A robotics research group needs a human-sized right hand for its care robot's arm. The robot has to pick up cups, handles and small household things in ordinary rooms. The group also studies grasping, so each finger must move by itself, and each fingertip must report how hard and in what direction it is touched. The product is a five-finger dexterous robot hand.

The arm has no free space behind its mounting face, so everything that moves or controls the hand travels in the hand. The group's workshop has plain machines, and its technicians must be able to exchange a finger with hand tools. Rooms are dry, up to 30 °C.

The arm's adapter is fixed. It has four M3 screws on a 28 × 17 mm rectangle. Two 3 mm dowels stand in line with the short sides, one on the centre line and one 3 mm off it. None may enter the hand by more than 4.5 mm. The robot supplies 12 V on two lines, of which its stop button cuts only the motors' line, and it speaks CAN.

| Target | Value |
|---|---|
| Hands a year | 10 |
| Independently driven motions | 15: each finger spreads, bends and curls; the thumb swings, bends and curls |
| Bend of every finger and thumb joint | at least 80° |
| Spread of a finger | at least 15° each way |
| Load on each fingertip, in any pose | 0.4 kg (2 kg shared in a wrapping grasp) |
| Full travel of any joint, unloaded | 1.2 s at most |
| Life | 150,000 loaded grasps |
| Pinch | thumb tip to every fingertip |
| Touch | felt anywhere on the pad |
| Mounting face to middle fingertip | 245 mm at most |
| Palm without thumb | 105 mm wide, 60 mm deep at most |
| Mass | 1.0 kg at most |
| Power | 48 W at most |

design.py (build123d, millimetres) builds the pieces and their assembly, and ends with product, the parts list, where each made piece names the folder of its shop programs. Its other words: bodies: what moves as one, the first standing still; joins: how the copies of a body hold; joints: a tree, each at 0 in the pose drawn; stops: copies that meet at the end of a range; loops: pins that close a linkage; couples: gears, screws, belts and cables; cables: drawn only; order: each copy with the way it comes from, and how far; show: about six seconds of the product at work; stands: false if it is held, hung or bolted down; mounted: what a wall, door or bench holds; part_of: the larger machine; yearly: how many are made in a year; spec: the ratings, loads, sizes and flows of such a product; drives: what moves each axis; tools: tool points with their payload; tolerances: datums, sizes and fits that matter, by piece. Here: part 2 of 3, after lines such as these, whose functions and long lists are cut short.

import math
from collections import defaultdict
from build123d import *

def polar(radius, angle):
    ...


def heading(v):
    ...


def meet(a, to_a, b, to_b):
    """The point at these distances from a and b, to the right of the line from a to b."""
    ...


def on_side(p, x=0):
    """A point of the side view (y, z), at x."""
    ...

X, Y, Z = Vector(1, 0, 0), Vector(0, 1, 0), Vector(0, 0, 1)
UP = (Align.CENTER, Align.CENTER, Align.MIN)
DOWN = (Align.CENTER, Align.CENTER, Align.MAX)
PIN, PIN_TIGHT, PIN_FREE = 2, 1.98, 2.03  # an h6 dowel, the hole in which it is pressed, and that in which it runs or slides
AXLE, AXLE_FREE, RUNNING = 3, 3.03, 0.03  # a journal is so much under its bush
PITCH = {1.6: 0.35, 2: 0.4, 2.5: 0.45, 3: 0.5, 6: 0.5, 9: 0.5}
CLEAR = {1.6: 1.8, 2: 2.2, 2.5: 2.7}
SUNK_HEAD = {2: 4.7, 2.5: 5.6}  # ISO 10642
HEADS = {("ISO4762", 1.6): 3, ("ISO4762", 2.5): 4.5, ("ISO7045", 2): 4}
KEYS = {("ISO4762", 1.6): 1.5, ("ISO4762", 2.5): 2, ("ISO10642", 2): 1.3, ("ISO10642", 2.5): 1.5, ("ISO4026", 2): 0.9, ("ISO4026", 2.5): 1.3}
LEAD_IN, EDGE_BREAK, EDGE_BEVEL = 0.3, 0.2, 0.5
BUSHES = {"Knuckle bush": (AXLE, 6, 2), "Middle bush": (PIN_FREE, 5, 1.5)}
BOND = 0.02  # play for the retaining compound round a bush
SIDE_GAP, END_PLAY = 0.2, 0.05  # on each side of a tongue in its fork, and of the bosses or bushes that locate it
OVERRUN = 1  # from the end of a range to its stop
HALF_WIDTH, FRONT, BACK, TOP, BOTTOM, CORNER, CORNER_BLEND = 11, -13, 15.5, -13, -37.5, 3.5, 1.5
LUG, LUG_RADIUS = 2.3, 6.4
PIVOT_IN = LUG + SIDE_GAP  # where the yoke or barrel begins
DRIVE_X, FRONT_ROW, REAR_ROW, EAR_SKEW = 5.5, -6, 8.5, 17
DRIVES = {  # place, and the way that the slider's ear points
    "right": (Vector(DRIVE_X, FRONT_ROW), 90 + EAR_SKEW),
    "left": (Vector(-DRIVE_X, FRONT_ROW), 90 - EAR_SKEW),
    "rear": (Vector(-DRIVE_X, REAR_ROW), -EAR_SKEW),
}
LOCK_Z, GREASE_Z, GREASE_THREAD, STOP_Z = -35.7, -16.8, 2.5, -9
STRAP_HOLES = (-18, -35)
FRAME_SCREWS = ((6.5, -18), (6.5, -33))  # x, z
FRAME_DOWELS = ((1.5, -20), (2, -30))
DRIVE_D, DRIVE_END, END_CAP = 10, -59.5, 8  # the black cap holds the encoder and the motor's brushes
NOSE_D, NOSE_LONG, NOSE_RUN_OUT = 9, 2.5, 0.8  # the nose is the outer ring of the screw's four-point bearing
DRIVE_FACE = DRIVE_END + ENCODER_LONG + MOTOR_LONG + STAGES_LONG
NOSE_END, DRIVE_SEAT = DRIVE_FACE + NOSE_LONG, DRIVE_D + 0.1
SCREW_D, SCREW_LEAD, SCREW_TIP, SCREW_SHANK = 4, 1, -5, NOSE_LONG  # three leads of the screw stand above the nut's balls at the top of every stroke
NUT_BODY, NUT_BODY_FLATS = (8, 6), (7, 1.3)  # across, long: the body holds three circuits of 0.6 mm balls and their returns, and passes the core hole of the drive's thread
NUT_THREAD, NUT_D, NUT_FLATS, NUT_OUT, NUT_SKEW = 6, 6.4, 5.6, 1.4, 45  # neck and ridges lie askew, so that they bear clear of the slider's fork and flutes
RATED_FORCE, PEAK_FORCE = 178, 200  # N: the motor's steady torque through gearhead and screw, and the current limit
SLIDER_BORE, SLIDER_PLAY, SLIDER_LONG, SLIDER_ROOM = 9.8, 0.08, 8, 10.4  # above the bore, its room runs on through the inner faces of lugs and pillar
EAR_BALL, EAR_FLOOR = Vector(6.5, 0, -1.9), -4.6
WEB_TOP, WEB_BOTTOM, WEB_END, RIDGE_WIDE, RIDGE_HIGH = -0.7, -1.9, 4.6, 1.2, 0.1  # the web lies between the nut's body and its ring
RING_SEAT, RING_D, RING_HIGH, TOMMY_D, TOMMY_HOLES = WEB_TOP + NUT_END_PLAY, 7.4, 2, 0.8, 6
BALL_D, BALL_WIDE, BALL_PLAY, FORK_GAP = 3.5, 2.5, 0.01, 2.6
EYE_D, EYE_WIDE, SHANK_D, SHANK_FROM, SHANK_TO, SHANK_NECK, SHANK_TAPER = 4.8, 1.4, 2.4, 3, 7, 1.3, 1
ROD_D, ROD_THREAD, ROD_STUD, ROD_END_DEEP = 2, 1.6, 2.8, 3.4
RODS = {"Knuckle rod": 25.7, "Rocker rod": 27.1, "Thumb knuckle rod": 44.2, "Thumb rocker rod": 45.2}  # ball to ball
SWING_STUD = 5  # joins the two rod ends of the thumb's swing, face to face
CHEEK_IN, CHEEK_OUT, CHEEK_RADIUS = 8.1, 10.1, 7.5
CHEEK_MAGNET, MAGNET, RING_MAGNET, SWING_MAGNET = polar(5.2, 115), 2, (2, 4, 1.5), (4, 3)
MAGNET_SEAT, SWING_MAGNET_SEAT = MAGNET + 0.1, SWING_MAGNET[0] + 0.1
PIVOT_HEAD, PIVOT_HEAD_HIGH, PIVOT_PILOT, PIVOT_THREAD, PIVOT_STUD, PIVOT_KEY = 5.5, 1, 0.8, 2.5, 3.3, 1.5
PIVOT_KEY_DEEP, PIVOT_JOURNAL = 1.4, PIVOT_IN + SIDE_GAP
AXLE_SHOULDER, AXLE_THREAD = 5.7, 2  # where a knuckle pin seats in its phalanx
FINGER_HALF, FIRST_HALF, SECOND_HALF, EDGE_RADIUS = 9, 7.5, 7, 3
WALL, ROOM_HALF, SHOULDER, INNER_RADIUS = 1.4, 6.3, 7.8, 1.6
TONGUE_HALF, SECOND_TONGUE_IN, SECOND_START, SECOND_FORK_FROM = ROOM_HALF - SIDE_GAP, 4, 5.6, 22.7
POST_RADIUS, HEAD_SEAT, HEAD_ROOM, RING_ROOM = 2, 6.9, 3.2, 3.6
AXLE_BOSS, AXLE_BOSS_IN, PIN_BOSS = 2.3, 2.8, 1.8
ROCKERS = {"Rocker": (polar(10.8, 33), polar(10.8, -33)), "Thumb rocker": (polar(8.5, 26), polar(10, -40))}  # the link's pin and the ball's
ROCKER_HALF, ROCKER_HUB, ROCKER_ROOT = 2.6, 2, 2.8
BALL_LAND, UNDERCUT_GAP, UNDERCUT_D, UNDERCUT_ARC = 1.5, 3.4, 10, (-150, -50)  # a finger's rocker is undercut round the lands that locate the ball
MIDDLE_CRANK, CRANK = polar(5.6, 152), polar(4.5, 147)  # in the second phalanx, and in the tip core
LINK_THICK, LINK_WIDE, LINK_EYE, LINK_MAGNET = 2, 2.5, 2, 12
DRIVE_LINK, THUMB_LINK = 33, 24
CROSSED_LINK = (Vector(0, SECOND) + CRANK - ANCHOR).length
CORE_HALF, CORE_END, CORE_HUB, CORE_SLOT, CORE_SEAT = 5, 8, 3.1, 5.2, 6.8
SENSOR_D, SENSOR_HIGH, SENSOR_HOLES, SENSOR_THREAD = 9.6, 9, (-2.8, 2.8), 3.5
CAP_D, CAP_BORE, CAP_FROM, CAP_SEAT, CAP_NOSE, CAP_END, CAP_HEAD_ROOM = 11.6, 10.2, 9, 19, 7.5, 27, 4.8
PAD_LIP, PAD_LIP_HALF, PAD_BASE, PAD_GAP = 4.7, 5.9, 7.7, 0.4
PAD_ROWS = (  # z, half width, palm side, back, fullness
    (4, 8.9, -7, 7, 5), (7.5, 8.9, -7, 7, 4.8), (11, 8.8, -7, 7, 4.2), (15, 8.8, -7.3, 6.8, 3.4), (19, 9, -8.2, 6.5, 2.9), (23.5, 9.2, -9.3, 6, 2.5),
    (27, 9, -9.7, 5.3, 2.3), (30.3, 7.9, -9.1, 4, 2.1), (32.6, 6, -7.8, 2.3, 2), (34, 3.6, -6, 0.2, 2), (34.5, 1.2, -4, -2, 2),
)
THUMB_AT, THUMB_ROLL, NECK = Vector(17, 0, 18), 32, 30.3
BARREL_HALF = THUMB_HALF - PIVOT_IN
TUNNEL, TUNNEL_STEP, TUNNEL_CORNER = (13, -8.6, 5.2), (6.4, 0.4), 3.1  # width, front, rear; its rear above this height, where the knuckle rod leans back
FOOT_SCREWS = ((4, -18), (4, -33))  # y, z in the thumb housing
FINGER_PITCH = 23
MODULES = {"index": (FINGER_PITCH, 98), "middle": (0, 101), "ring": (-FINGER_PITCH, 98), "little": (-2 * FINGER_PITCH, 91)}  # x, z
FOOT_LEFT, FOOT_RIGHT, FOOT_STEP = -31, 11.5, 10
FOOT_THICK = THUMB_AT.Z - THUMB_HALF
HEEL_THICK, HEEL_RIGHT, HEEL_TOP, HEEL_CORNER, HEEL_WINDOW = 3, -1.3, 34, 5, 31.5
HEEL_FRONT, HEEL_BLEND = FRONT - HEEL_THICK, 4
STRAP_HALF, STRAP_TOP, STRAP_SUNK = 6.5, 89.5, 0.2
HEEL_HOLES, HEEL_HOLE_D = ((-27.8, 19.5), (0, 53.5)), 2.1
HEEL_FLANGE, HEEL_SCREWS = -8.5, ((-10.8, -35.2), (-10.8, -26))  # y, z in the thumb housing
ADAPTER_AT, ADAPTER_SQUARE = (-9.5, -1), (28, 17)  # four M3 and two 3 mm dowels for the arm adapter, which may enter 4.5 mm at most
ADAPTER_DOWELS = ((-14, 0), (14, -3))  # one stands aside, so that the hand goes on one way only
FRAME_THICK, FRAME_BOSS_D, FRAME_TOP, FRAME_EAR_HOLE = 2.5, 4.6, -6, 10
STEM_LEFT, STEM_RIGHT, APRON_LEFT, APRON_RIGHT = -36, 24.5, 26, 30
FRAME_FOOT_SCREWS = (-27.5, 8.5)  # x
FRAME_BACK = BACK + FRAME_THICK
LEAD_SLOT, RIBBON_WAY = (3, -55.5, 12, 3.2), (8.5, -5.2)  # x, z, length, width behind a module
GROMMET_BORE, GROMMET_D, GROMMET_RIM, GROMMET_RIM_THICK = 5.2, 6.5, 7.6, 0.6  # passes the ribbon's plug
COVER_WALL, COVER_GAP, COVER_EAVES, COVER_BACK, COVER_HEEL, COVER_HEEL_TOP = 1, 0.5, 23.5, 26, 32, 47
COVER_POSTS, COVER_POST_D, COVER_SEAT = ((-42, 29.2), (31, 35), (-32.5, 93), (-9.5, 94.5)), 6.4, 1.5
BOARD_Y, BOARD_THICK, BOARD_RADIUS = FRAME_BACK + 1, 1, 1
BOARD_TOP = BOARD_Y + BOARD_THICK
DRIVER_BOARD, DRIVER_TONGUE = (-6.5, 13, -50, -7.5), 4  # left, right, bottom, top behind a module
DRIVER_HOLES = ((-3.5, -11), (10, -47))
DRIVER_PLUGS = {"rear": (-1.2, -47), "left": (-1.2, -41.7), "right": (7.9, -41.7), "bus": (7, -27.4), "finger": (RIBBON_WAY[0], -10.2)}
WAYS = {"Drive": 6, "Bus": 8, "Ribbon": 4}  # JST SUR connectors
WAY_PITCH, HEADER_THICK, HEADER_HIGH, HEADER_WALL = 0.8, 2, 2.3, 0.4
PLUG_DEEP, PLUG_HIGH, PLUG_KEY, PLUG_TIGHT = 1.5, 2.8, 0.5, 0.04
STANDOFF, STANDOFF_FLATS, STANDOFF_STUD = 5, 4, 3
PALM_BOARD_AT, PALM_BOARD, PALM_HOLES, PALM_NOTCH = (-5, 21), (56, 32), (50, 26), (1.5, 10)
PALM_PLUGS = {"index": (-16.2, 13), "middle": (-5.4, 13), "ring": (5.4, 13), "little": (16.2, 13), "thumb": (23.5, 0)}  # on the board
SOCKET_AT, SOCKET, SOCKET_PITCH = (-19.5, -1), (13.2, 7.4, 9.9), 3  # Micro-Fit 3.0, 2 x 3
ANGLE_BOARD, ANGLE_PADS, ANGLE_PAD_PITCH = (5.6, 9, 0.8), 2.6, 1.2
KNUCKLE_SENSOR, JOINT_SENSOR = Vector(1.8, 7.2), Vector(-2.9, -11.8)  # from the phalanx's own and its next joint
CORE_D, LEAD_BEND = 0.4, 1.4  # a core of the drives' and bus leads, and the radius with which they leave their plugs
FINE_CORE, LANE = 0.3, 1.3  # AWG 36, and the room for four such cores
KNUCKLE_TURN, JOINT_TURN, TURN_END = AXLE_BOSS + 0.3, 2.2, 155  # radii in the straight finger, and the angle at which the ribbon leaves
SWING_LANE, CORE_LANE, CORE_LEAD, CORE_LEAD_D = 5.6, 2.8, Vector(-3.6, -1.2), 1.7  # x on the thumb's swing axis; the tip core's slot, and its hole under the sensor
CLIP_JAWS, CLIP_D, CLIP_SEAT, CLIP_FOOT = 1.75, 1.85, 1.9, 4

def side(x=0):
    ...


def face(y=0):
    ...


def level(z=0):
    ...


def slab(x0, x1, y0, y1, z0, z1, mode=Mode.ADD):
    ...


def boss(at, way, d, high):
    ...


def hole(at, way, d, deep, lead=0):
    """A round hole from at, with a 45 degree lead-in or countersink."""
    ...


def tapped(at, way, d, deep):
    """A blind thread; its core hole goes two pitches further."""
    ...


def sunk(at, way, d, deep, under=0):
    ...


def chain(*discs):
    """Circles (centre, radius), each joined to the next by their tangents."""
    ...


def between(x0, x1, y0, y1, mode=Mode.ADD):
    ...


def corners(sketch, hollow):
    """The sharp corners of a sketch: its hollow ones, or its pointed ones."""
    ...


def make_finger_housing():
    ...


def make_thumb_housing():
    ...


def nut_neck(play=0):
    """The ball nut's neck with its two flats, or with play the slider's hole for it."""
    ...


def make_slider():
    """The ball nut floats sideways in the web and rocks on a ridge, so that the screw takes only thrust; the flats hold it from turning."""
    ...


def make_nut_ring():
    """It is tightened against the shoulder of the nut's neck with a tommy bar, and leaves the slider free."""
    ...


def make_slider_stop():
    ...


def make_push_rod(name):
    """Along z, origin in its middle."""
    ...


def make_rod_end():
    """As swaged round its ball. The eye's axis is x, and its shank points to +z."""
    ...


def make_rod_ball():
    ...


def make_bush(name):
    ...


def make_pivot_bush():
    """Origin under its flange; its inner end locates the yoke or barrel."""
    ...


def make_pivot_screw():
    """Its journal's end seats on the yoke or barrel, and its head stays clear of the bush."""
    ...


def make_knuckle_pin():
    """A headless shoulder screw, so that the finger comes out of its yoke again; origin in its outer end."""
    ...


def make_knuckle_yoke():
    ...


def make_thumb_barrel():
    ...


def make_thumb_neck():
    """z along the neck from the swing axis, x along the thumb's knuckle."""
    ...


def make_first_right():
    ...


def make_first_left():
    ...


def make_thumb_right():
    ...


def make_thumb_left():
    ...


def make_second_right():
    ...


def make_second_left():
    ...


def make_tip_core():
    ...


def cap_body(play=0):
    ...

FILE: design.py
def make_tip_cap():
    """Its skirt stands clear of the sensor, and meets it only under a knock."""
    with BuildPart() as cap:
        add(cap_body())
        hole(Z * CAP_FROM, Z, CAP_BORE, CORE_END + SENSOR_HIGH - CAP_FROM)
        hole(Z * CAP_END, -Z, CAP_HEAD_ROOM, CAP_END - CAP_SEAT)
        hole(Z * CAP_END, -Z, CLEAR[2.5], CAP_END)
    return cap.part


def pad_skin():
    sections = []
    for z, half, palm, back, full in PAD_ROWS:
        ring = []
        for step in range(24):
            way = polar(1, step * 15)
            reach = (abs(way.X) ** full + abs(way.Y) ** full) ** (-1 / full)
            ring.append(Vector(half * reach * way.X, (palm + back + (back - palm) * reach * way.Y) / 2, z))
        sections.append(Wire([Edge.make_spline(ring, periodic=True, parameters=list(range(25)))]))
    return Solid.make_loft(sections)


def pad_hollow():
    """What the pad leaves free: the cap, a gap all round the core, and the fork of the joint."""
    with BuildPart() as hollow:
        add(cap_body(BOND))
        with BuildSketch():
            RectangleRounded(2 * (TONGUE_HALF + PAD_GAP), CAP_D + PAD_GAP / 2, 2 * PAD_GAP)
        extrude(amount=CAP_FROM)
        for way in (1, -1):
            slab(way * PAD_LIP_HALF, way * 2 * FINGER_HALF, -2 * FINGER_HALF, 2 * FINGER_HALF, -CORE_HUB, PAD_BASE)
        slab(-2 * FINGER_HALF, 2 * FINGER_HALF, -2 * FINGER_HALF, 2 * FINGER_HALF, -CORE_HUB, PAD_LIP)
    return hollow.part


def make_finger_pad():
    with BuildPart() as pad:
        add(pad_skin())
        add(pad_hollow(), mode=Mode.SUBTRACT)
    return pad.part


# ---------------------------------------------------------------- links, flat in x and y


def undercut_way():
    """The middle line of the undercut in a finger's rocker."""
    return CenterArc(ROCKERS["Rocker"][1], BALL_LAND + UNDERCUT_D / 2, UNDERCUT_ARC[0], UNDERCUT_ARC[1] - UNDERCUT_ARC[0])


def make_rocker(name):
    pins, reach = ROCKERS[name], ROCKERS[name][1].length + ROCKER_HUB
    with BuildPart() as rocker:
        with BuildSketch() as view:
            add(chain(((0, 0), ROCKER_HUB), ((pins[0].X - 1, 0), ROCKER_HUB)))
            add(chain(*((at, ROCKER_HUB) for at in pins)))
            fillet(corners(view, hollow=True), INNER_RADIUS)
        extrude(amount=ROCKER_HALF, both=True)
        if name == "Rocker":  # room for the rod ends' shanks, beside the hub and in the fork, as they tilt with the spread
            chamfer(rocker.edges().filter_by(Plane.XY), LEAD_IN)
            with BuildSketch():
                SlotArc(undercut_way(), UNDERCUT_D)
            extrude(amount=UNDERCUT_GAP / 2, both=True, mode=Mode.SUBTRACT)
        slab(ROCKER_ROOT, reach, -reach, reach, -FORK_GAP / 2, FORK_GAP / 2, Mode.SUBTRACT)
        for at, d in ((Vector(), PIN_FREE), *((at, PIN_TIGHT) for at in pins)):
            hole(at + Z * ROCKER_HALF, -Z, d, 2 * ROCKER_HALF, EDGE_BREAK)
    return rocker.part


def link_holes(long, magnet):
    return [(0, PIN_FREE), (long, PIN_FREE)] + [(long - LINK_MAGNET, MAGNET_SEAT)] * magnet


def link(long, magnet):
    with BuildPart() as bar:
        with BuildSketch() as view:
            between(0, long, -LINK_WIDE / 2, LINK_WIDE / 2)
            with Locations([(x, 0) for x, _ in link_holes(long, magnet)]):
                Circle(LINK_EYE)
            fillet(corners(view, hollow=True), INNER_RADIUS)
        extrude(amount=LINK_THICK / 2, both=True)
        for x, d in link_holes(long, magnet):
            with Locations((x, 0)):
                Hole(d / 2)
    return bar.part


def make_drive_link():
    return link(DRIVE_LINK, True)


def make_thumb_link():
    return link(THUMB_LINK, True)


def make_crossed_link():
    return link(CROSSED_LINK, False)


# ---------------------------------------------------------------- palm, built where it stands

THUMB_MODULE = Pos(THUMB_AT) * Rot(0, 90, 0)
MODULE_AT = {**{name: Pos(x, 0, z) for name, (x, z) in MODULES.items()}, "thumb": THUMB_MODULE}


def spot(frame, *point):
    """Where a point of that frame lies."""
    return (frame * Pos(Vector(*point))).position


def toward(frame, way):
    return spot(frame, way) - frame.position


def on_modules(points, y):
    return [spot(module, x, y, z) for module in MODULE_AT.values() for x, z in points]


PALM_BOARD_PLACE = Plane((PALM_BOARD_AT[0], BOARD_TOP + STANDOFF, PALM_BOARD_AT[1]), x_dir=-X, z_dir=Y).location


def make_foot():
    with BuildPart() as foot:
        slab(FOOT_LEFT, FOOT_RIGHT, HEEL_FRONT, BACK, 0, FOOT_THICK)
        slab(HEEL_RIGHT + 0.1, FOOT_RIGHT, HEEL_FRONT, FRONT - 0.1, 0, FOOT_STEP)
        for y, z in FOOT_SCREWS:
            sunk((THUMB_AT.X + z, y, 0), Z, 2.5, FOOT_THICK)
        for x in FRAME_FOOT_SCREWS:
            tapped((x, BACK, FOOT_THICK / 2), -Y, 2.5, 6.3)
        with Locations(ADAPTER_AT):
            with GridLocations(*ADAPTER_SQUARE, 2, 2):
                Hole(3 / 2)  # M3
            with Locations(*ADAPTER_DOWELS):
                Hole(AXLE_FREE / 2)
    return foot.part


def strap_screws():
    return [Vector(0, HEEL_FRONT + STRAP_SUNK, MODULES["middle"][1] + z) for z in STRAP_HOLES]


def heel_screws():
    return [Vector(THUMB_AT.X + z, y, HEEL_TOP) for y, z in HEEL_SCREWS]


def make_heel_plate():
    with BuildPart() as plate:
        with BuildSketch(face(FRONT)) as view:
            Polygon(
                (FOOT_LEFT, FOOT_THICK), (HEEL_RIGHT, FOOT_THICK), (HEEL_RIGHT, HEEL_WINDOW), (STRAP_HALF + 2, HEEL_WINDOW), (STRAP_HALF + 2, HEEL_TOP), (STRAP_HALF, HEEL_TOP + 3),
                (STRAP_HALF, STRAP_TOP), (-STRAP_HALF, STRAP_TOP), (-STRAP_HALF, HEEL_TOP), (FOOT_LEFT + HEEL_CORNER, HEEL_TOP), (FOOT_LEFT, HEEL_TOP - HEEL_CORNER), align=None)
            fillet(corners(view, hollow=True), INNER_RADIUS)
            fillet(view.vertices().group_by(Axis.Y)[-1], 1)
            fillet([v for v in view.vertices() if v.X < FOOT_LEFT + 2 * HEEL_CORNER and v.Y > FOOT_THICK], HEEL_BLEND)
        extrude(amount=HEEL_THICK)
        chamfer(plate.faces().sort_by(Axis.Y)[0].edges(), EDGE_BEVEL)
        slab(FOOT_LEFT + HEEL_CORNER + HEEL_BLEND / 2, STRAP_HALF + 2, FRONT, HEEL_FLANGE, HEEL_WINDOW, HEEL_TOP)
        for at in heel_screws():
            slab(at.X - CLEAR[2] / 2, at.X + CLEAR[2] / 2, at.Y - CLEAR[2] / 2, HEEL_FLANGE, HEEL_WINDOW, HEEL_TOP, Mode.SUBTRACT)  # open slots
        for at in strap_screws():
            sunk(at - Y * STRAP_SUNK, Y, 2, HEEL_THICK, STRAP_SUNK)
        for x, z in HEEL_HOLES:
            hole((x, HEEL_FRONT, z), Y, HEEL_HOLE_D, HEEL_THICK)
    return plate.part


def back_outline():
    """Palm frame and cover, seen from the palm: the outline steps with the modules."""
    left, right = DRIVER_BOARD[0] - COVER_GAP - COVER_WALL, DRIVER_BOARD[1] + COVER_GAP + COVER_WALL
    outer_left, outer_right = MODULES["little"][0] - HALF_WIDTH, MODULES["index"][0] + right
    with BuildSketch() as outline:
        for digit, (x, z) in MODULES.items():
            between(outer_left if digit == "little" else x + left, min(x + left + FINGER_PITCH + COVER_WALL, outer_right), COVER_HEEL_TOP, z + FRAME_TOP)
        Polygon(
            (STEM_LEFT, 0), (STEM_RIGHT, 0), (STEM_RIGHT, APRON_RIGHT - 7), (outer_right, APRON_RIGHT + 6), (outer_right, COVER_HEEL_TOP), (outer_left, COVER_HEEL_TOP),
            (outer_left, APRON_LEFT + 9), (outer_left + 9, APRON_LEFT), (STEM_LEFT, APRON_LEFT), align=None)
    return outline.sketch


def eared_outline(post_d=0):
    """The outline with an ear round each spread pivot, and lobes for the cover's posts."""
    with BuildSketch() as outline:
        add(back_outline())
        for x, z in MODULES.values():
            add(chain(((x, z), LUG_RADIUS), ((x, z + TOP), LUG_RADIUS)))
        for x, z in COVER_POSTS[2:] if post_d else ():
            add(chain(((x, z), post_d / 2), ((x + post_d, z), post_d / 2)))
            between(x - post_d / 2, x + post_d, z + TOP, z)
        if post_d:
            between(0, FINGER_PITCH, COVER_HEEL_TOP, MODULES["middle"][1] + FRAME_TOP)
            fillet(corners(outline, hollow=True), INNER_RADIUS)
    return outline.sketch


def palm_holes():
    return [Vector(x * PALM_HOLES[0] / 2, y * PALM_HOLES[1] / 2) for x in (1, -1) for y in (-1, 1)]


def standoff_feet():
    """The first stands on a hole of the thumb's driver board."""
    return [spot(PALM_BOARD_PLACE, at - Z * STANDOFF) for at in palm_holes()]


def grommet_seat():
    return spot(THUMB_MODULE, RIBBON_WAY[0], FRAME_BACK, RIBBON_WAY[1])


def make_palm_frame():
    with BuildPart() as frame:
        extrude(face(BACK) * eared_outline(COVER_POST_D), FRAME_THICK, Y)
        for at in on_modules(DRIVER_HOLES, BOARD_Y) + standoff_feet()[1:]:
            boss(at, -Y, FRAME_BOSS_D, at.Y - FRAME_BACK)
            hole(at, -Y, 2, at.Y - BACK)  # M2
        for x, z in COVER_POSTS:
            hole((x, BACK, z), Y, 2, FRAME_THICK)  # M2
        for at in on_modules(FRAME_SCREWS, FRAME_BACK):
            sunk(at, -Y, 2.5, FRAME_THICK)
        for x in FRAME_FOOT_SCREWS:
            hole((x, BACK, FOOT_THICK / 2), Y, CLEAR[2.5], FRAME_THICK)
        for at in on_modules(FRAME_DOWELS, BACK):
            hole(at, Y, PIN_FREE, FRAME_THICK, LEAD_IN)
        for x, z in MODULES.values():
            hole((x, BACK, z), Y, FRAME_EAR_HOLE, FRAME_THICK)
            with BuildSketch(face(BACK)):
                with Locations((x + LEAD_SLOT[0], z + LEAD_SLOT[1])):
                    SlotOverall(*LEAD_SLOT[2:])
            extrude(amount=FRAME_THICK, dir=Y, mode=Mode.SUBTRACT)
        hole(grommet_seat(), -Y, GROMMET_D, FRAME_THICK)
    return frame.part


def make_ribbon_bush():
    """Lines the hole where the thumb's ribbon moves; origin under its rim."""
    with BuildPart() as bush:
        Cylinder(GROMMET_RIM / 2, GROMMET_RIM_THICK, align=UP)
        Cylinder(GROMMET_D / 2 - BOND, FRAME_THICK, align=DOWN)
        Hole(GROMMET_BORE / 2)
        chamfer(bush.edges().filter_by(GeomType.CIRCLE).sort_by(SortBy.RADIUS)[:2], LEAD_IN)
    return bush.part


def make_ribbon_clip():
    """A peg with a slit, whose rounded jaws hold a ribbon; origin in the middle of the slit."""
    with BuildPart() as clip:
        boss(Z * LANE / 2, Z, CLIP_D, CLIP_FOOT - LANE / 2)
        chamfer(clip.edges().sort_by(Axis.Z)[-1], EDGE_BREAK)
        with BuildSketch() as jaws:
            Circle(CLIP_JAWS / 2)
            Rectangle(CLIP_D, FINE_CORE, mode=Mode.SUBTRACT)
            fillet(jaws.vertices(), LEAD_IN)
        extrude(amount=LANE / 2, both=True)
    return clip.part


def cover_body(wall):
    """The cover's outside, or with a wall its hollow: a low roof over the drivers, and a deeper one over the heel."""
    slope = COVER_BACK - COVER_EAVES
    with BuildSketch() as heel:
        between(STEM_LEFT, STEM_RIGHT, 0, COVER_HEEL_TOP)
    with BuildPart() as body:
        for outline, top, roof in ((eared_outline(0 if wall else COVER_POST_D), COVER_EAVES, 0), (back_outline(), COVER_BACK, slope), (heel.sketch, COVER_HEEL, slope)):
            plan = offset(outline, -wall, kind=Kind.INTERSECTION, mode=Mode.PRIVATE) if wall else outline
            eaves = top - roof - wall / 2 if roof else top - wall
            extrude(face(FRAME_BACK) * plan, eaves - FRAME_BACK, Y)
            if roof:
                extrude(face(eaves) * plan, top - wall - eaves, Y, taper=45)
    return body.part


def make_back_cover():
    with BuildPart() as cover:
        add(cover_body(0))
        add(cover_body(COVER_WALL), mode=Mode.SUBTRACT)
        for x, z in COVER_POSTS:
            boss((x, FRAME_BACK, z), Y, COVER_POST_D, COVER_BACK - FRAME_BACK)
            hole((x, FRAME_BACK, z), Y, 2.4, COVER_SEAT)
            hole((x, FRAME_BACK + COVER_SEAT, z), Y, 4.4, COVER_HEEL)
        for x in FRAME_FOOT_SCREWS:  # room for the screws' heads
            slab(x - 2.6, x + 2.6, FRAME_BACK, FRAME_BACK + 2.9, 0, FOOT_THICK, Mode.SUBTRACT)
        for x, z in MODULES.values():  # ways for the fingers' ribbons
            slab(x + RIBBON_WAY[0] - 1.8, x + RIBBON_WAY[0] + 1.8, FRAME_BACK, COVER_EAVES - COVER_WALL, z + DRIVER_BOARD[3], z + FRAME_TOP + INNER_RADIUS, Mode.SUBTRACT)
        slab(STEM_LEFT, STEM_LEFT + COVER_WALL, FRAME_BACK, COVER_BACK - COVER_WALL, FOOT_THICK + 3, APRON_LEFT - 4, Mode.SUBTRACT)  # for the leads of the thumb's drives
        with BuildSketch(Plane(PALM_BOARD_PLACE)):
            with Locations(SOCKET_AT):
                RectangleRounded(SOCKET[0] + 1, SOCKET[1] + 3.6, 0.5)
        extrude(amount=SOCKET[2], mode=Mode.SUBTRACT)
    return cover.part


# ---------------------------------------------------------------- boards, seen from their parts


def on_driver(x, z):
    return Vector(-x, z)


def make_driver_board():
    left, right, bottom, top = DRIVER_BOARD
    with BuildPart() as board:
        with BuildSketch() as outline:
            between(-right, -left, bottom, top)
            add(chain(((0, 0), DRIVER_TONGUE), ((0, TOP), DRIVER_TONGUE)))
            fillet(corners(outline, hollow=True) + corners(outline, hollow=False), BOARD_RADIUS)
        extrude(amount=BOARD_THICK)
        with Locations([on_driver(*at) for at in DRIVER_HOLES]):
            Hole(CLEAR[2] / 2)
    return board.part


def make_palm_board():
    with BuildPart() as board:
        with BuildSketch() as outline:
            Rectangle(*PALM_BOARD)
            with Locations((PALM_BOARD[0] / 2, 0)):
                Rectangle(2 * PALM_NOTCH[0], PALM_NOTCH[1], mode=Mode.SUBTRACT)
            fillet(outline.vertices(), BOARD_RADIUS * 0.7)
        extrude(amount=BOARD_THICK)
        with Locations(palm_holes()):
            Hole(CLEAR[2] / 2)
    return board.part


def make_angle_board():
    with BuildPart() as board:
        with BuildSketch():
            RectangleRounded(*ANGLE_BOARD[:2], BOARD_RADIUS / 2)
        extrude(amount=ANGLE_BOARD[2])
    return board.part


# ---------------------------------------------------------------- bought parts, modelled simply


def make_motor():
    with BuildPart() as motor:
        boss(Z * (DRIVE_END + END_CAP), Z, DRIVE_D, DRIVE_FACE - DRIVE_END - END_CAP)
        boss(Z * DRIVE_FACE, Z, NOSE_D, NOSE_LONG)
        hole(Z * NOSE_END, -Z, SCREW_D + 0.04, SCREW_SHANK)
    return motor.part


def make_encoder():
    """Its lead leaves on the axis."""
    with BuildPart() as encoder:
        boss(Z * DRIVE_END, Z, DRIVE_D, END_CAP)
        chamfer(encoder.edges().sort_by(Axis.Z)[0], 0.5)
    return encoder.part


def make_spindle():
    with BuildPart() as spindle:
        boss(Z * SCREW_TIP, -Z, SCREW_D, SCREW_TIP - NOSE_END + SCREW_SHANK)
        chamfer(spindle.edges().sort_by(Axis.Z)[-1], EDGE_BEVEL)
    return spindle.part

def make_ball_nut():
    """It lies as in its slider: the body with a ridge under the web, a neck with two flats, and a thread for the ring."""
    shoulder = WEB_BOTTOM - RIDGE_HIGH
    with BuildPart() as nut:
        boss(Z * shoulder, Z, NUT_D, RING_SEAT - shoulder)
        boss(Z * shoulder, Z, NUT_THREAD, NUT_OUT - shoulder)
        extrude(nut_neck(), SLIDER_LONG, both=True, mode=Mode.INTERSECT)
        boss(Z * shoulder, -Z, *NUT_BODY)
        with BuildSketch(level(shoulder)):
            Circle(NUT_BODY[0] / 2)
            Rectangle(2 * NUT_D, RIDGE_WIDE, rotation=NUT_SKEW, mode=Mode.INTERSECT)
        extrude(amount=RIDGE_HIGH)
        for hand in (1, -1):  # room for the rod's eye, either way round
            slab(hand * NUT_BODY_FLATS[0] / 2, hand * NUT_D, -NUT_D, NUT_D, shoulder - NUT_BODY_FLATS[1], shoulder, Mode.SUBTRACT)
        Hole(SCREW_D / 2 + 0.02)
    return nut.part


def make_force_sensor():
    with BuildPart() as sensor:
        Cylinder(SENSOR_D / 2, SENSOR_HIGH, align=UP)
        chamfer(sensor.edges().filter_by(GeomType.CIRCLE), EDGE_BREAK)
        hole(Z * SENSOR_HIGH, -Z, 2.5, SENSOR_THREAD)
        for y in SENSOR_HOLES:
            hole(Y * y, Z, 1.6, SENSOR_THREAD)
    return sensor.part


def make_swing_stud():
    with BuildPart() as stud:
        Cylinder(ROD_THREAD / 2, SWING_STUD, align=DOWN)
    return stud.part


def make_standoff():
    with BuildPart() as standoff:
        with BuildSketch():
            RegularPolygon(STANDOFF_FLATS / 2, 6, major_radius=False)
        extrude(amount=STANDOFF)
        boss((0, 0, 0), -Z, 2, STANDOFF_STUD)
        hole(Z * STANDOFF, -Z, 2, STANDOFF - 1.2)
    return standoff.part


def make_supply_socket():
    with BuildPart() as socket:
        Box(*SOCKET, align=UP)
        with BuildSketch(level(SOCKET[2])):
            with GridLocations(SOCKET_PITCH, SOCKET_PITCH, 3, 2):
                Rectangle(2.5, 2.5)
        extrude(amount=-7, mode=Mode.SUBTRACT)
        with BuildSketch(side()):  # the ramp for the plug's latch
            Polygon((-SOCKET[1] / 2, SOCKET[2]), (-SOCKET[1] / 2 - 1.4, SOCKET[2] - 2.5), (-SOCKET[1] / 2, SOCKET[2] - 2.5), align=None)
        extrude(amount=0.7, both=True)
    return socket.part


def header_long(ways):
    return (ways - 1) * WAY_PITCH + 3


def plug_section(ways, tight=0):
    """One bevelled corner keys it."""
    with BuildSketch(level(HEADER_HIGH)) as section:
        Rectangle(header_long(ways) - 4 * HEADER_WALL, HEADER_THICK - 2 * HEADER_WALL + tight)
        chamfer(section.vertices().group_by(Axis.X)[0].sort_by(Axis.Y)[0], PLUG_KEY)
    return section.sketch


def make_header(ways):
    with BuildPart() as header:
        Box(header_long(ways), HEADER_THICK, HEADER_HIGH, align=UP)
        extrude(plug_section(ways), -PLUG_DEEP, mode=Mode.SUBTRACT)
    return header.part


def make_plug(ways):
    """It lies as it sits in its header."""
    with BuildPart() as plug:
        extrude(plug_section(ways, PLUG_TIGHT), -PLUG_DEEP)
        with Locations(Z * HEADER_HIGH):
            Box(header_long(ways) - 2 * HEADER_WALL, HEADER_THICK, PLUG_HIGH - HEADER_HIGH, align=UP)
    return plug.part


def make_ring_magnet():
    """The pivot screw's key passes through it."""
    bore, outside, high = RING_MAGNET
    with BuildPart() as magnet:
        Cylinder(outside / 2, high, align=UP)
        Hole(bore / 2)
    return magnet.part


def make_round(d, long, edge=0.2):
    """A dowel, magnet or disc on z = 0."""
    with BuildPart() as piece:
        Cylinder(d / 2, long, align=UP)
        chamfer(piece.edges().filter_by(GeomType.CIRCLE), edge)
    return piece.part


def make_screw(kind, d, long):
    """Origin under the head, or in the top face of a countersunk or set screw; the shank points to -z."""
    with BuildPart() as screw:
        Cylinder(d / 2, long, align=DOWN)
        chamfer(screw.edges().sort_by(Axis.Z)[0], 0.12 * d)
        top = {"ISO4762": d, "ISO7045": 0.8 * d}.get(kind, 0)
        if kind == "ISO10642":
            Cone(d / 2, SUNK_HEAD[d] / 2, (SUNK_HEAD[d] - d) / 2, align=DOWN)
        elif top:
            Cylinder(HEADS[kind, d] / 2, top, align=UP)
            chamfer(screw.edges().sort_by(Axis.Z)[-1], 0.1 if kind == "ISO4762" else 0.7)
        with BuildSketch(level(top)):
            if kind == "ISO7045":
                Rectangle(d, 0.5)
                Rectangle(0.5, d)
            else:
                RegularPolygon(KEYS[kind, d] / 2, 6, major_radius=False)
        extrude(amount=-0.9, mode=Mode.SUBTRACT)
    return screw.part


# ---------------------------------------------------------------- pieces


def made(folder, material="aluminium 7075-T6", finish="#1e1e22 anodised aluminium", **more):
    return {"folder": folder, "material": material, "finish": finish, **more}


def thread(male, d, start, end):
    return {"male": male, "d": d, "pitch": PITCH[d], "from": list(start), "to": list(end)}


def axle_thread(hand):
    return [thread(False, AXLE_THREAD, X * hand * AXLE_SHOULDER, X * hand * AXLE_BOSS_IN)]


STEEL = {"material": "alloy steel 42CrMo4", "finish": "nickel"}
SPINDLE_DRIVE = "ball screw spindle drive 10 mm: coreless motor 10 x 20, 12 V, 14 ohm, 0.13 mH, 1.2 mN m at 0.22 A, 20000 rpm, planetary gearhead 32:1 with a thrust bearing of 500 N, encoder, ball screw 4 x 1 of 290 N dynamic and 420 N static, 200 N"
DOWELS = {"Ear pin": (PIN, 6), "Rocker pin": (PIN, 5), "Frame dowel": (PIN, 5), "Neck pin": (PIN, 6), "Crank pin": (PIN, 12), "Cross pin": (PIN, 15), "Joint pin": (PIN, 16), "Anchor pin": (PIN, 18)}
SCREWS = {
    "Phalanx screw": ("ISO4762", 1.6, 10), "Stop screw": ("ISO7045", 2, 5), "Strap screw": ("ISO10642", 2, 5), "Frame screw": ("ISO10642", 2.5, 8),
    "Foot screw": ("ISO4762", 2.5, 8), "Heel screw": ("ISO7045", 2, 5), "Board screw": ("ISO7045", 2, 4), "Cover screw": ("ISO7045", 2, 4),
    "Sensor screw": ("ISO4762", 1.6, 4), "Cap screw": ("ISO4762", 2.5, 5), "Swing stop screw": ("ISO4762", 1.6, 3),
    "Set screw": ("ISO4026", 2, 2), "Long set screw": ("ISO4026", 2, 3), "Grease plug": ("ISO4026", GREASE_THREAD, 2),
}


def catalogue():
    """Each piece: its shape, and its entry in the product."""
    pieces = {
        "Foot": (make_foot, made("foot", "aluminium 6061-T6")),
        "Heel plate": (make_heel_plate, made("heel_plate", "aluminium 6061-T6")),
        "Palm frame": (make_palm_frame, made("palm_frame", "aluminium 6061-T6")),
        "Finger housing": (make_finger_housing, made("finger_housing")),
        "Thumb housing": (make_thumb_housing, made("thumb_housing")),
        "Slider": (make_slider, made("slider", "phosphor bronze", "phosphor bronze")),
        "Nut ring": (make_nut_ring, made("nut_ring", "stainless steel 303", "stainless steel", threads=[thread(False, NUT_THREAD, (0, 0, 0), Z * RING_HIGH)])),
        "Slider stop": (make_slider_stop, made("slider_stop", "stainless steel 303", "stainless steel")),
        "Pivot screw": (make_pivot_screw, made("pivot_screw", **STEEL, threads=[thread(True, PIVOT_THREAD, -Z * (PIVOT_JOURNAL + PIVOT_PILOT), -Z * (PIVOT_JOURNAL + PIVOT_PILOT + PIVOT_STUD))])),
        "Knuckle yoke": (make_knuckle_yoke, made("knuckle_yoke", finish="#1f2530 anodised aluminium", threads=[thread(False, PIVOT_THREAD, Y * y, Y * (y - math.copysign(4, y))) for y in (FRONT + PIVOT_IN + 1.1, BACK - PIVOT_IN - 1.1)])),
        "Thumb barrel": (make_thumb_barrel, made("thumb_barrel", threads=[thread(False, PIVOT_THREAD, X * s * (BARREL_HALF - 1.1), X * s * TUNNEL[0] / 2) for s in (1, -1)])),
        "Thumb neck": (make_thumb_neck, made("thumb_neck", finish="#1f2530 anodised aluminium")),
        "First phalanx right": (make_first_right, made("first_right", threads=axle_thread(1))),
        "First phalanx left": (make_first_left, made("first_left", threads=axle_thread(-1))),
        "Second phalanx right": (make_second_right, made("second_right")),
        "Second phalanx left": (make_second_left, made("second_left")),
        "Thumb phalanx right": (make_thumb_right, made("thumb_right", threads=axle_thread(1))),
        "Thumb phalanx left": (make_thumb_left, made("thumb_left", threads=axle_thread(-1))),
        "Tip core": (make_tip_core, made("tip_core")),
        "Finger pad": (make_finger_pad, made("finger_pad", "rubber", "#26262b rubber")),  # urethane rubber, Shore A 50
        "Drive link": (make_drive_link, made("drive_link", "phosphor bronze", "phosphor bronze")),
        "Thumb link": (make_thumb_link, made("thumb_link", "phosphor bronze", "phosphor bronze")),
        "Crossed link": (make_crossed_link, made("crossed_link", "steel C45", "blackened steel")),
        "Back cover": (make_back_cover, made("back_cover", "PA12", "black plastic")),
        "Ribbon bush": (make_ribbon_bush, made("ribbon_bush", "PA6", "black plastic")),
        "Ribbon clip": (make_ribbon_clip, made("ribbon_clip", "resin", "black plastic")),
        "Driver board": (make_driver_board, made("driver_board", "FR4", "green plastic")),
        "Palm board": (make_palm_board, made("palm_board", "FR4", "green plastic")),
        "Knuckle angle board": (make_angle_board, made("knuckle_angle_board", "FR4", "green plastic")),
        "Joint angle board": (make_angle_board, made("joint_angle_board", "FR4", "green plastic")),
        "Pivot bush": (make_pivot_bush, made("pivot_bush", "phosphor bronze", "tin")),
        "Knuckle pin": (make_knuckle_pin, made("knuckle_pin", **STEEL, threads=[thread(True, AXLE_THREAD, Z * (AXLE_SHOULDER - CHEEK_OUT), Z * (AXLE_BOSS_IN - CHEEK_OUT))])),
        "Tip cap": (make_tip_cap, made("tip_cap", finish="aluminium")),
        "Rod end": (make_rod_end, made("rod_end", **STEEL, set=True, threads=[thread(False, ROD_THREAD, Z * SHANK_TO, Z * (SHANK_TO - ROD_END_DEEP))])),
        "Rod end ball": (make_rod_ball, made("rod_end_ball", "phosphor bronze", "phosphor bronze")),
        "Gearmotor": (make_motor, {"bought": SPINDLE_DRIVE, "material": "steel", "finish": "nickel", "grams": 11, "threads": [thread(True, NOSE_D, Z * DRIVE_FACE, Z * NOSE_END)]}),
        "Encoder": (make_encoder, {"bought": SPINDLE_DRIVE, "material": "PBT-GF30", "finish": "black plastic", "grams": 1.2}),
        "Ball screw": (make_spindle, {"bought": SPINDLE_DRIVE, "material": "steel", "finish": "stainless steel", "grams": 2.3}),
        "Ball nut": (make_ball_nut, {"bought": SPINDLE_DRIVE, "material": "steel", "finish": "stainless steel", "grams": 2.1, "threads": [thread(True, NUT_THREAD, Z * RING_SEAT, Z * NUT_OUT)]}),
        "Force sensor": (make_force_sensor, {
            "bought": "six-axis force and torque sensor 9.6 x 9, 40 N, 0.4 N m, I2C, 3.3 V", "material": "stainless steel", "finish": "stainless steel", "grams": 3,
            "threads": [thread(False, 2.5, Z * SENSOR_HIGH, Z * (SENSOR_HIGH - SENSOR_THREAD)), *(thread(False, 1.6, Y * y, Y * y + Z * SENSOR_THREAD) for y in SENSOR_HOLES)]}),
        "Swing magnet": (lambda: make_round(*SWING_MAGNET), {"bought": "MAGNET {}x{}".format(*SWING_MAGNET), "finish": "black paint"}),
        "Joint magnet": (lambda: make_round(MAGNET, MAGNET), {"bought": f"MAGNET {MAGNET}x{MAGNET}", "finish": "black paint"}),
        "Base magnet": (make_ring_magnet, {"bought": "neodymium ring magnet 4 x 2 x 1.5, magnetised across its diameter", "material": "neodymium", "finish": "black paint", "grams": 0.1}),
        "Swing stud": (make_swing_stud, {"bought": f"ROD M{ROD_THREAD}x{SWING_STUD}"}),
        "Standoff": (make_standoff, {
            "bought": "male-female hexagon standoff M2 x 5 + 3, 4 across flats, brass", "material": "brass", "finish": "brass", "grams": 0.58,
            "threads": [thread(True, 2, -Z * 0.6, -Z * STANDOFF_STUD), thread(False, 2, Z * STANDOFF, Z * 1.2)]}),
        "Supply socket": (make_supply_socket, {"bought": "Micro-Fit 3.0 header 43045-0612, 2 x 3, 8.5 A", "material": "PA6-GF30", "finish": "black plastic", "grams": 1.1}),
    }
    for name, long in RODS.items():
        ends = [thread(True, ROD_THREAD, Z * s * (long / 2 - SHANK_TO), Z * s * (long / 2 - SHANK_TO + ROD_STUD)) for s in (1, -1)]
        pieces[name] = (lambda name=name: make_push_rod(name), made(name.lower().replace(" ", "_"), **STEEL, threads=ends))
    for name in ROCKERS:
        pieces[name] = (lambda name=name: make_rocker(name), made(name.lower().replace(" ", "_"), "alloy steel 42CrMo4", "blackened steel"))
    for name in BUSHES:
        pieces[name] = (lambda name=name: make_bush(name), made(name.lower().replace(" ", "_"), "phosphor bronze", "phosphor bronze"))
    for name, ways in WAYS.items():
        entry = {"material": "PA6", "finish": "ivory plastic", "grams": ways / 200}
        pieces[f"{name} header"] = (lambda ways=ways: make_header(ways), {"bought": f"JST SUR header {'S' if name == 'Ribbon' else 'B'}M{ways:02}B-SURS-TF, 0.5 A a way", **entry})
        pieces[f"{name} plug"] = (lambda ways=ways: make_plug(ways), {"bought": f"JST SUR plug {ways:02}SUR-{'36L, 0.2' if name == 'Ribbon' else '32S, 0.5'} A a way", **entry})
    for name, (d, long) in DOWELS.items():
        pieces[name] = (lambda d=d, long=long: make_round(d, long, d / 10), {"bought": f"hardened dowel pin {d} h6 x {long}, steel", "material": "hardened steel", "finish": "steel"})
    for name, (kind, d, long) in SCREWS.items():
        metal = {"material": "steel", "finish": "blackened steel"} if name == "Strap screw" else {"material": "stainless steel 304", "finish": "stainless steel"}
        pieces[name] = (lambda size=(kind, d, long): make_screw(*size), {"bought": f"{kind} M{d}x{long}", **metal})
    return pieces


# ---------------------------------------------------------------- the hand, put together

places, bodies = defaultdict(list), {"palm": []}
joins, joints, stops, loops, couples, drives, tools, cables = [], [], [], [], [], [], [], []


def put(piece, place, body="palm", *joined):
    """Places a copy and gives its name; joined: (other copy, how)."""
    places[piece].append(place)
    copy = f"{piece}-{len(places[piece])}"
    bodies.setdefault(body, []).append(copy)
    joins.extend([copy, other, how] for other, how in joined)
    return copy


def along(frame, at, way):
    """A place in that frame, with its z along way."""
    return frame * Plane(Vector(at), z_dir=way).location


def flat(frame, start, angle):
    """A flat link's place in the side view of that frame."""
    return frame * side().location * Pos(start) * Rot(0, 0, angle)


def pin(name, frame, at, way, body, *joined):
    """A dowel, placed by its middle."""
    return put(name, along(frame, Vector(at) - way * DOWELS[name][1] / 2, way), body, *joined)


def step(copies, way=None, travel=20, **more):
    return {"put": [copies] if isinstance(copies, str) else copies, **({"from": list(way), "travel": travel} if way else {}), **more}


def group(name, steps):
    return {"group": name, "steps": steps}


def joint(name, kind, on, moves, frame, axis, **more):
    joints.append({"name": name, "type": kind, "on": on, "moves": moves, "at": list(frame.position), "axis": list(toward(frame, axis)), **more})


def driven(name, on, moves, frame, axis, limits, pose, drive, rated, **more):
    joint(name, "hinge", on, moves, frame, axis, range=[limit - pose for limit in limits])
    drives.append({"joint": name, "by": [drive["motor"], drive["screw"]], "rated": rated, "peak": round(rated * PEAK_FORCE / RATED_FORCE, 2), "speed": 90, "brake": False, **more})


def stopped(name, angles, pose, *between):
    stops.extend({"joint": name, "at": angle - pose, "between": list(between)} for angle in angles)


def past(limits):
    return limits[0] - OVERRUN, limits[1] + OVERRUN


def push_rod(digit, key, piece, ball, body):
    """One drive with its slider and push rod. ball: the upper ball's place, its pin along x."""
    module, (at, ear), name = MODULE_AT[digit], DRIVES[key], f"{digit} {key}"
    top, foot = (module.inverse() * ball).position, at + polar(EAR_BALL.X, ear)
    height = top.Z - math.sqrt(RODS.get(piece, 2 * SHANK_TO) ** 2 - (top.X - foot.X) ** 2 - (top.Y - foot.Y) ** 2) - EAR_BALL.Z
    column, carriage = module * Pos(at), module * Pos(at + Z * height) * Rot(0, 0, ear)
    low = carriage * Pos(EAR_BALL) * Rot(0, 0, 90)
    way = (ball.position - low.position).normalized()
    slides, swings, turns = f"{name} slider", f"{name} rod", f"{name} screw"
    d = {"motor": put("Gearmotor", column), "screw": put("Ball screw", column, turns), "slider": put("Slider", carriage, slides), "across": toward(low, X), "from ear": toward(carriage, -X)}
    nut, d["ring"] = put("Ball nut", carriage, slides), put("Nut ring", carriage * Pos(Z * RING_SEAT), slides)
    d["unit"] = [d["motor"], put("Encoder", column), d["screw"], nut]
    d["pin"] = pin("Ear pin", low, (0, 0, 0), X, slides, (d["slider"], "press"))
    rod, ends = put(piece, Plane((ball.position + low.position + way * SWING_STUD * (piece not in RODS)) / 2, z_dir=way).location, swings), []
    d["groups"] = []
    for word, end, shank, carrier in (("lower", low, way, slides), ("upper", ball, -way, body)):
        axis = toward(end, X)
        at_eye = Plane(end.position, x_dir=axis - shank * axis.dot(shank), z_dir=shank)
        d["groups"].append(group(f"{name} {word} end", [step(put("Rod end ball", along(end, (0, 0, 0), X), carrier)), step(put("Rod end", at_eye.location, swings), at_eye.x_dir, 4)]))
        ends.append(step(f"@{name} {word} end", -shank, 6))
    d["groups"].append(group(swings, [step(rod), ends[1]]))
    d["rod"], d["lower end"] = "@" + swings, ends[0]
    d["into fork"] = axis * axis.dot(way) - way
    joint(slides, "slide", "palm", slides, carriage, Z)
    joint(swings, "ball", slides, swings, Plane(low.position, z_dir=way).location, Z)
    joint(turns, "hinge", "palm", turns, column * Pos(Z * NOSE_END), Z)
    loops.append({"type": "ball", "between": [swings, body], "at": list(ball.position), "axis": list(way)})
    couples.append({"follows": turns, "drive": slides, "ratio": -360 / SCREW_LEAD, "between": [d["screw"], nut], "unit": True})
    return d


def fingertip(digit, tip):
    """The tip's core, sensor, cap, pad and pins; gives the core, its steps, and those of the pins that go in after the link."""
    body, up = f"{digit} tip", toward(tip, Z)
    core, sensor, cap = put("Tip core", tip, body), put("Force sensor", tip * Pos(Z * CORE_END), body), put("Tip cap", tip, body)
    sensor_screws = [put("Sensor screw", along(tip, (0, y, CORE_SEAT), -Z), body) for y in SENSOR_HOLES]
    cap_screw, pad = put("Cap screw", tip * Pos(Z * CAP_SEAT), body), put("Finger pad", tip, body, (cap, "glue"))
    pins = [pin("Joint pin", tip, (0, 0, 0), X, body, (core, "press")), pin("Crank pin", tip, on_side(CRANK), X, body, (core, "press"))]
    tools.append({"on": pad, "at": list(spot(tip, 0, PAD_ROWS[5][2] + 0.3, PAD_ROWS[5][0])), "payload_kg": 0.4})
    return core, [step(core), step(sensor, up, 5), step(sensor_screws, -up, 15), step(cap, up, 12), step(cap_screw, up, 15), step(pad, up, 30)], step(pins, toward(tip, X))


def clip_step(clip, frame, body, seat):
    return step(put("Ribbon clip", frame * clip.location, body, (seat, "glue")), toward(frame, -clip.z_dir), 5)


def halves(name, frame, long, posts, clips, body):
    """Both halves of a phalanx with their clips and the bushes of their fork; gives the copies, the steps of each half, and the screws' step."""
    copies, steps = {}, {}
    for hand, word in ((1, "right"), (-1, "left")):
        copies[hand] = put(f"{name} {word}", frame, body)
        bush = put("Middle bush", along(frame, (hand * ROOM_HALF, 0, long), X * hand), body, (copies[hand], "glue"))
        steps[hand] = [step(copies[hand]), step(bush, toward(frame, -X * hand), 10), *(clip_step(clip, frame, body, copies[hand]) for clip in clips if clip.origin.X * hand > 0)]
    screws = [put("Phalanx screw", along(frame, on_side(post, -HEAD_SEAT), -X), body) for post in posts]
    return copies, steps, step(screws, toward(frame, -X), 15)


def cross_pin(first, at, body, half):
    """Its end lies flush with the right tongue."""
    return put("Cross pin", along(first, on_side(at, CHEEK_IN - SIDE_GAP), -X), body, (half, "press"))


def rocker_train(digit, first, pivot, crank, pieces, link_long, key, next_body):
    """Rocker, drive link and push rod (the pieces) that move the crank pin at the end of a first phalanx; gives the drive, and the copies for its steps."""
    body, rocks, pulls = f"{digit} first phalanx", f"{digit} rocker", f"{digit} drive link"
    (rocker_piece, link_piece, rod_piece), (link_pin, ball_pin) = pieces, ROCKERS[pieces[0]]
    elbow = meet(pivot, link_pin.length, crank, link_long)
    turned = heading(elbow - pivot) - heading(link_pin)
    at_rocker, at_link = flat(first, pivot, turned), flat(first, elbow, heading(crank - elbow))
    rocker, bar = put(rocker_piece, at_rocker, rocks), put(link_piece, at_link, pulls)
    magnet = put("Joint magnet", at_link * Pos(link_long - LINK_MAGNET, 0, LINK_THICK / 2 - MAGNET), pulls, (bar, "glue"))
    drive = push_rod(digit, key, rod_piece, first * Pos(on_side(pivot + ball_pin.rotate(Axis.Z, turned))), rocks)
    pins = [pin("Rocker pin", at_rocker, at, Z, rocks, (rocker, "press")) for at in (link_pin, ball_pin)]
    joint(rocks, "hinge", body, rocks, at_rocker, Z)
    joint(pulls, "hinge", rocks, pulls, at_link, Z)
    loops.append({"between": [pulls, next_body], "at": list(spot(first, on_side(crank))), "axis": list(toward(first, X))})
    return drive, rocker, bar, magnet, pins, at_link


def knuckle_bushes(frame, carrier, carrier_body, body):
    """Bushes, pins and magnet of a bending knuckle; frame: its axis in the carrier."""
    steps, pins = [], []
    for hand in (1, -1):
        bush = put("Knuckle bush", along(frame, X * hand * CHEEK_IN, X * hand), carrier_body, (carrier, "glue"))
        steps.append(step(bush, toward(frame, X * hand), 5))
        pins.append(step(put("Knuckle pin", along(frame, X * hand * CHEEK_OUT, X * hand), body), toward(frame, X * hand), 10))
    magnet = put("Joint magnet", along(frame, on_side(CHEEK_MAGNET, CHEEK_IN), X), carrier_body, (carrier, "glue"))
    return [*steps, step(magnet, toward(frame, X), 5)], pins


def pivots(module, housing, body, faces):
    """The two flanged bushes and pivot screws of a base axis; gives the steps and the last screw."""
    steps = []
    for at in faces:
        out = at.normalized()
        bush = put("Pivot bush", along(module, at, out), "palm", (housing, "glue"))
        screw = put("Pivot screw", along(module, at + out * SIDE_GAP, out), body)
        steps += [step(bush, toward(module, out), 6), step(screw, toward(module, out), 10)]
    return steps, screw


def cable(d, finish, *points):
    """points: body, frame, place and direction in that frame."""
    cables.append({"d": d, "finish": finish, "through": [[body, list(spot(frame, at)), list(toward(frame, Vector(way).normalized()))] for body, frame, at, way in points]})


def angle_boards(digit, first, long, half):
    """The two Hall boards in the right half of a first phalanx; gives their step."""
    at = {"Knuckle angle board": KNUCKLE_SENSOR, "Joint angle board": JOINT_SENSOR + Vector(0, long)}
    boards = [put(name, first * Plane(on_side(centre, ROOM_HALF), x_dir=-Y, z_dir=-X).location, f"{digit} first phalanx", (half, "glue")) for name, centre in at.items()]
    return step(boards, toward(first, -X), 10)


def laid(body, frame, at, way, across=X):
    """A point of a ribbon's way, and the way that its width lies there."""
    way = Vector(way).normalized()
    return body, frame, Vector(at), way, (across - way * across.dot(way)).normalized()


def clipped(body, frame, clip, across=X):
    return [laid(body, frame, clip.origin + clip.x_dir * end * CLIP_D / 3, clip.x_dir, across) for end in (-1, 1)]


def loose_turn(body, next_body, frame, bent, radius, start, lanes):
    """The ribbon's turn round the x axis of this frame, from the angle start; it unwinds as far as the joint is bent, and keeps its length."""
    wound, points = start + 360 - TURN_END, []
    for share, shift in ((0, 0), (0.19, 0), (0.38, 0.3), (0.62, 0.7), (0.81, 1), (1, 1)):
        angle, x = start - (wound - bent) * share, lanes[0] + (lanes[1] - lanes[0]) * shift
        points.append(laid(body if share < 0.5 else next_body, frame, on_side(polar(radius * wound / (wound - bent), angle), x), on_side(polar(1, angle - 90))))
    return points


def ribbon(digit, first, long, tip, to_knuckle, to_tip):
    """Four cores from the driver board by both angle boards to the force sensor. to_knuckle, to_tip: its ways between."""
    module, body, end = MODULE_AT[digit], f"{digit} first phalanx", f"{digit} tip"
    pad_x, over = ROOM_HALF - ANGLE_BOARD[2] - FINE_CORE / 2, ROCKER_HALF + 0.8
    plug = laid("palm", module, (RIBBON_WAY[0], BOARD_TOP + HEADER_THICK / 2, DRIVER_PLUGS["finger"][1] + PLUG_HIGH - HEADER_HIGH / 2), Z)
    sensor = [laid(end, tip, CORE_LEAD + Z * z, Z) for z in (CORE_SLOT, CORE_END)]
    for core, finish in enumerate(("white plastic", "white plastic", "#d8dcc0 plastic", "#b4c25a plastic")):
        u, v = (core - 1.5) * FINE_CORE, (core - 1.5) * ANGLE_PAD_PITCH
        near, far = on_side(KNUCKLE_SENSOR + Vector(v, ANGLE_PADS), pad_x), on_side(JOINT_SENSOR + Vector(v, long + ANGLE_PADS), pad_x)
        before, after = ([(on, frame, at + across * u, way) for on, frame, at, way, across in points] for points in ([plug, *to_knuckle], to_tip + sensor))
        cable(FINE_CORE, finish, *before, (body, first, (over + 0.6, near.Y - 1.2, 8.1), (0.3, 1, 0.5)), (body, first, near - Z * 0.4, (0.6, 0, 1)))
        cable(FINE_CORE, finish, (body, first, near + Z * 0.6, (-0.4, 0.1, 1)), (body, first, (over + 1, 1.9 + u, 16), Z), (body, first, (over, far.Y + 0.6, far.Z - 4.2), (0, -0.5, 1)), (body, first, far - Z * 0.4, (0.6, 0, 1)))
        cable(FINE_CORE, "#e0783c plastic" if digit == "thumb" else finish, (body, first, far + Z * 0.6, (-0.6, 0.3, 1)), *after)


def leads(digit):
    """A six-core ribbon from each drive to its driver board, and the eight-core bus ribbon from there to the palm board."""
    module, thumb, plug_top, z = MODULE_AT[digit], digit == "thumb", BOARD_TOP + PLUG_HIGH, LEAD_SLOT[1]
    over = plug_top + LEAD_BEND
    for key, (at, _) in DRIVES.items():
        (plug_x, plug_z), lift = DRIVER_PLUGS[key], CORE_D * (key == "left")  # the left drive's passes over the rear drive's
        if thumb:
            x = {"rear": -2.2, "left": 1.8, "right": DRIVE_X}[key]
            way = [(at + Z * DRIVE_END, -Z), ((x, at.Y + 4, DRIVE_END - 4.5), Y), ((x, BACK + 3, DRIVE_END - 4.5), Y), ((x, over + lift, z - 2), Z)]
            if key == "right":  # it keeps its lane until it is past the standoff
                way.append(((x, over, DRIVER_HOLES[1][1]), Z))
        else:
            x = {"rear": 0.8, "left": 3.6, "right": 6.4}[key]
            out = (Vector(x, 11) - at).normalized()
            way = [
                (at + Z * DRIVE_END, -Z), (at + out * 2 + Z * (DRIVE_END - 2), out), ((x, 11.6, DRIVE_END + 0.5), (0, 0.3, 1)), ((x, BACK, z), Y), ((x, over - 2.5, z), Y), ((x, over + lift, z + 2.5), Z)]
        way += [((plug_x, over + lift, plug_z - LEAD_BEND - lift), Z), ((plug_x, plug_top, plug_z), -Y)]
        for core in range(WAYS["Drive"]) if thumb else [None]:
            aside = X * CORE_D * (0 if core is None else core - 2.5)
            cable(CORE_D, "#d9823f plastic", *(("palm", module, Vector(point) + aside, direction) for point, direction in way))
    plug, lane, (bus_x, bus_z) = Vector(*PALM_PLUGS[digit], BOARD_THICK + PLUG_HIGH), DRIVER_HOLES[1][0], DRIVER_PLUGS["bus"]
    start = [("palm", module, (bus_x, plug_top, bus_z), Y), ("palm", module, (bus_x, over + CORE_D, bus_z - LEAD_BEND - CORE_D), -Z)]
    if thumb:
        way = [
            ("palm", module, (0, over + 2 * CORE_D, -40), (-1, 0, -1)), ("palm", module, (-3, over + 2 * CORE_D, -44.5), -Z),
            ("palm", PALM_BOARD_PLACE, (PALM_BOARD[0] / 2 + 0.2, 1.5, 1.5), Z), ("palm", PALM_BOARD_PLACE, plug + (X + Z) * LEAD_BEND, -X)]
    else:
        aside = spot(PALM_BOARD_PLACE, plug).X - MODULES[digit][0] - lane
        way = [
            ("palm", module, (lane, over + CORE_D, DRIVER_PLUGS["right"][1]), -Z), ("palm", PALM_BOARD_PLACE, (plug.X + aside / 3, plug.Y + 9, -1.3), (-aside / 12, -1, 0.3)),
            ("palm", PALM_BOARD_PLACE, plug + (Y + Z) * LEAD_BEND, -Y)]
    cable(CORE_D, "grey plastic", *start, *way, ("palm", PALM_BOARD_PLACE, plug, -Z))


def connector(name, place, board):
    """A header on its board, and the plug of its lead."""
    header = put(f"{name} header", place, "palm", (board, "solder"))
    return header, put(f"{name} plug", place, "palm", (header, "press"))


def driver(digit):
    """A module's driver board with its headers; gives the group that builds it, and the steps that plug its leads in."""
    place = MODULE_AT[digit] * Plane(Y * BOARD_Y, x_dir=-X, z_dir=Y).location
    board, at = put("Driver board", place), {key: place * Pos(on_driver(*where) + Z * BOARD_THICK) for key, where in DRIVER_PLUGS.items()}
    headers, plugs = zip(*(connector("Drive", at[key], board) for key in DRIVES), connector("Bus", at["bus"], board))
    ribbon_header, ribbon_plug = connector("Ribbon", at["finger"] * Pos(0, -HEADER_HIGH / 2, HEADER_THICK / 2) * Rot(-90, 0, 0), board)
    return group(f"{digit} driver", [step(board), step([*headers, ribbon_header], Y, 5)]), [step(list(plugs), Y, 5), step(ribbon_plug, toward(place, Y), 3)]


def slider_steps(module, three):
    return [s for d in three for s in (d["lower end"], step(d["slider"], toward(module, -Z), 12), step(d["pin"], d["across"] * d["across"].dot(toward(module, d["out"])), 7), step(d["ring"], d["from ear"], 12))]
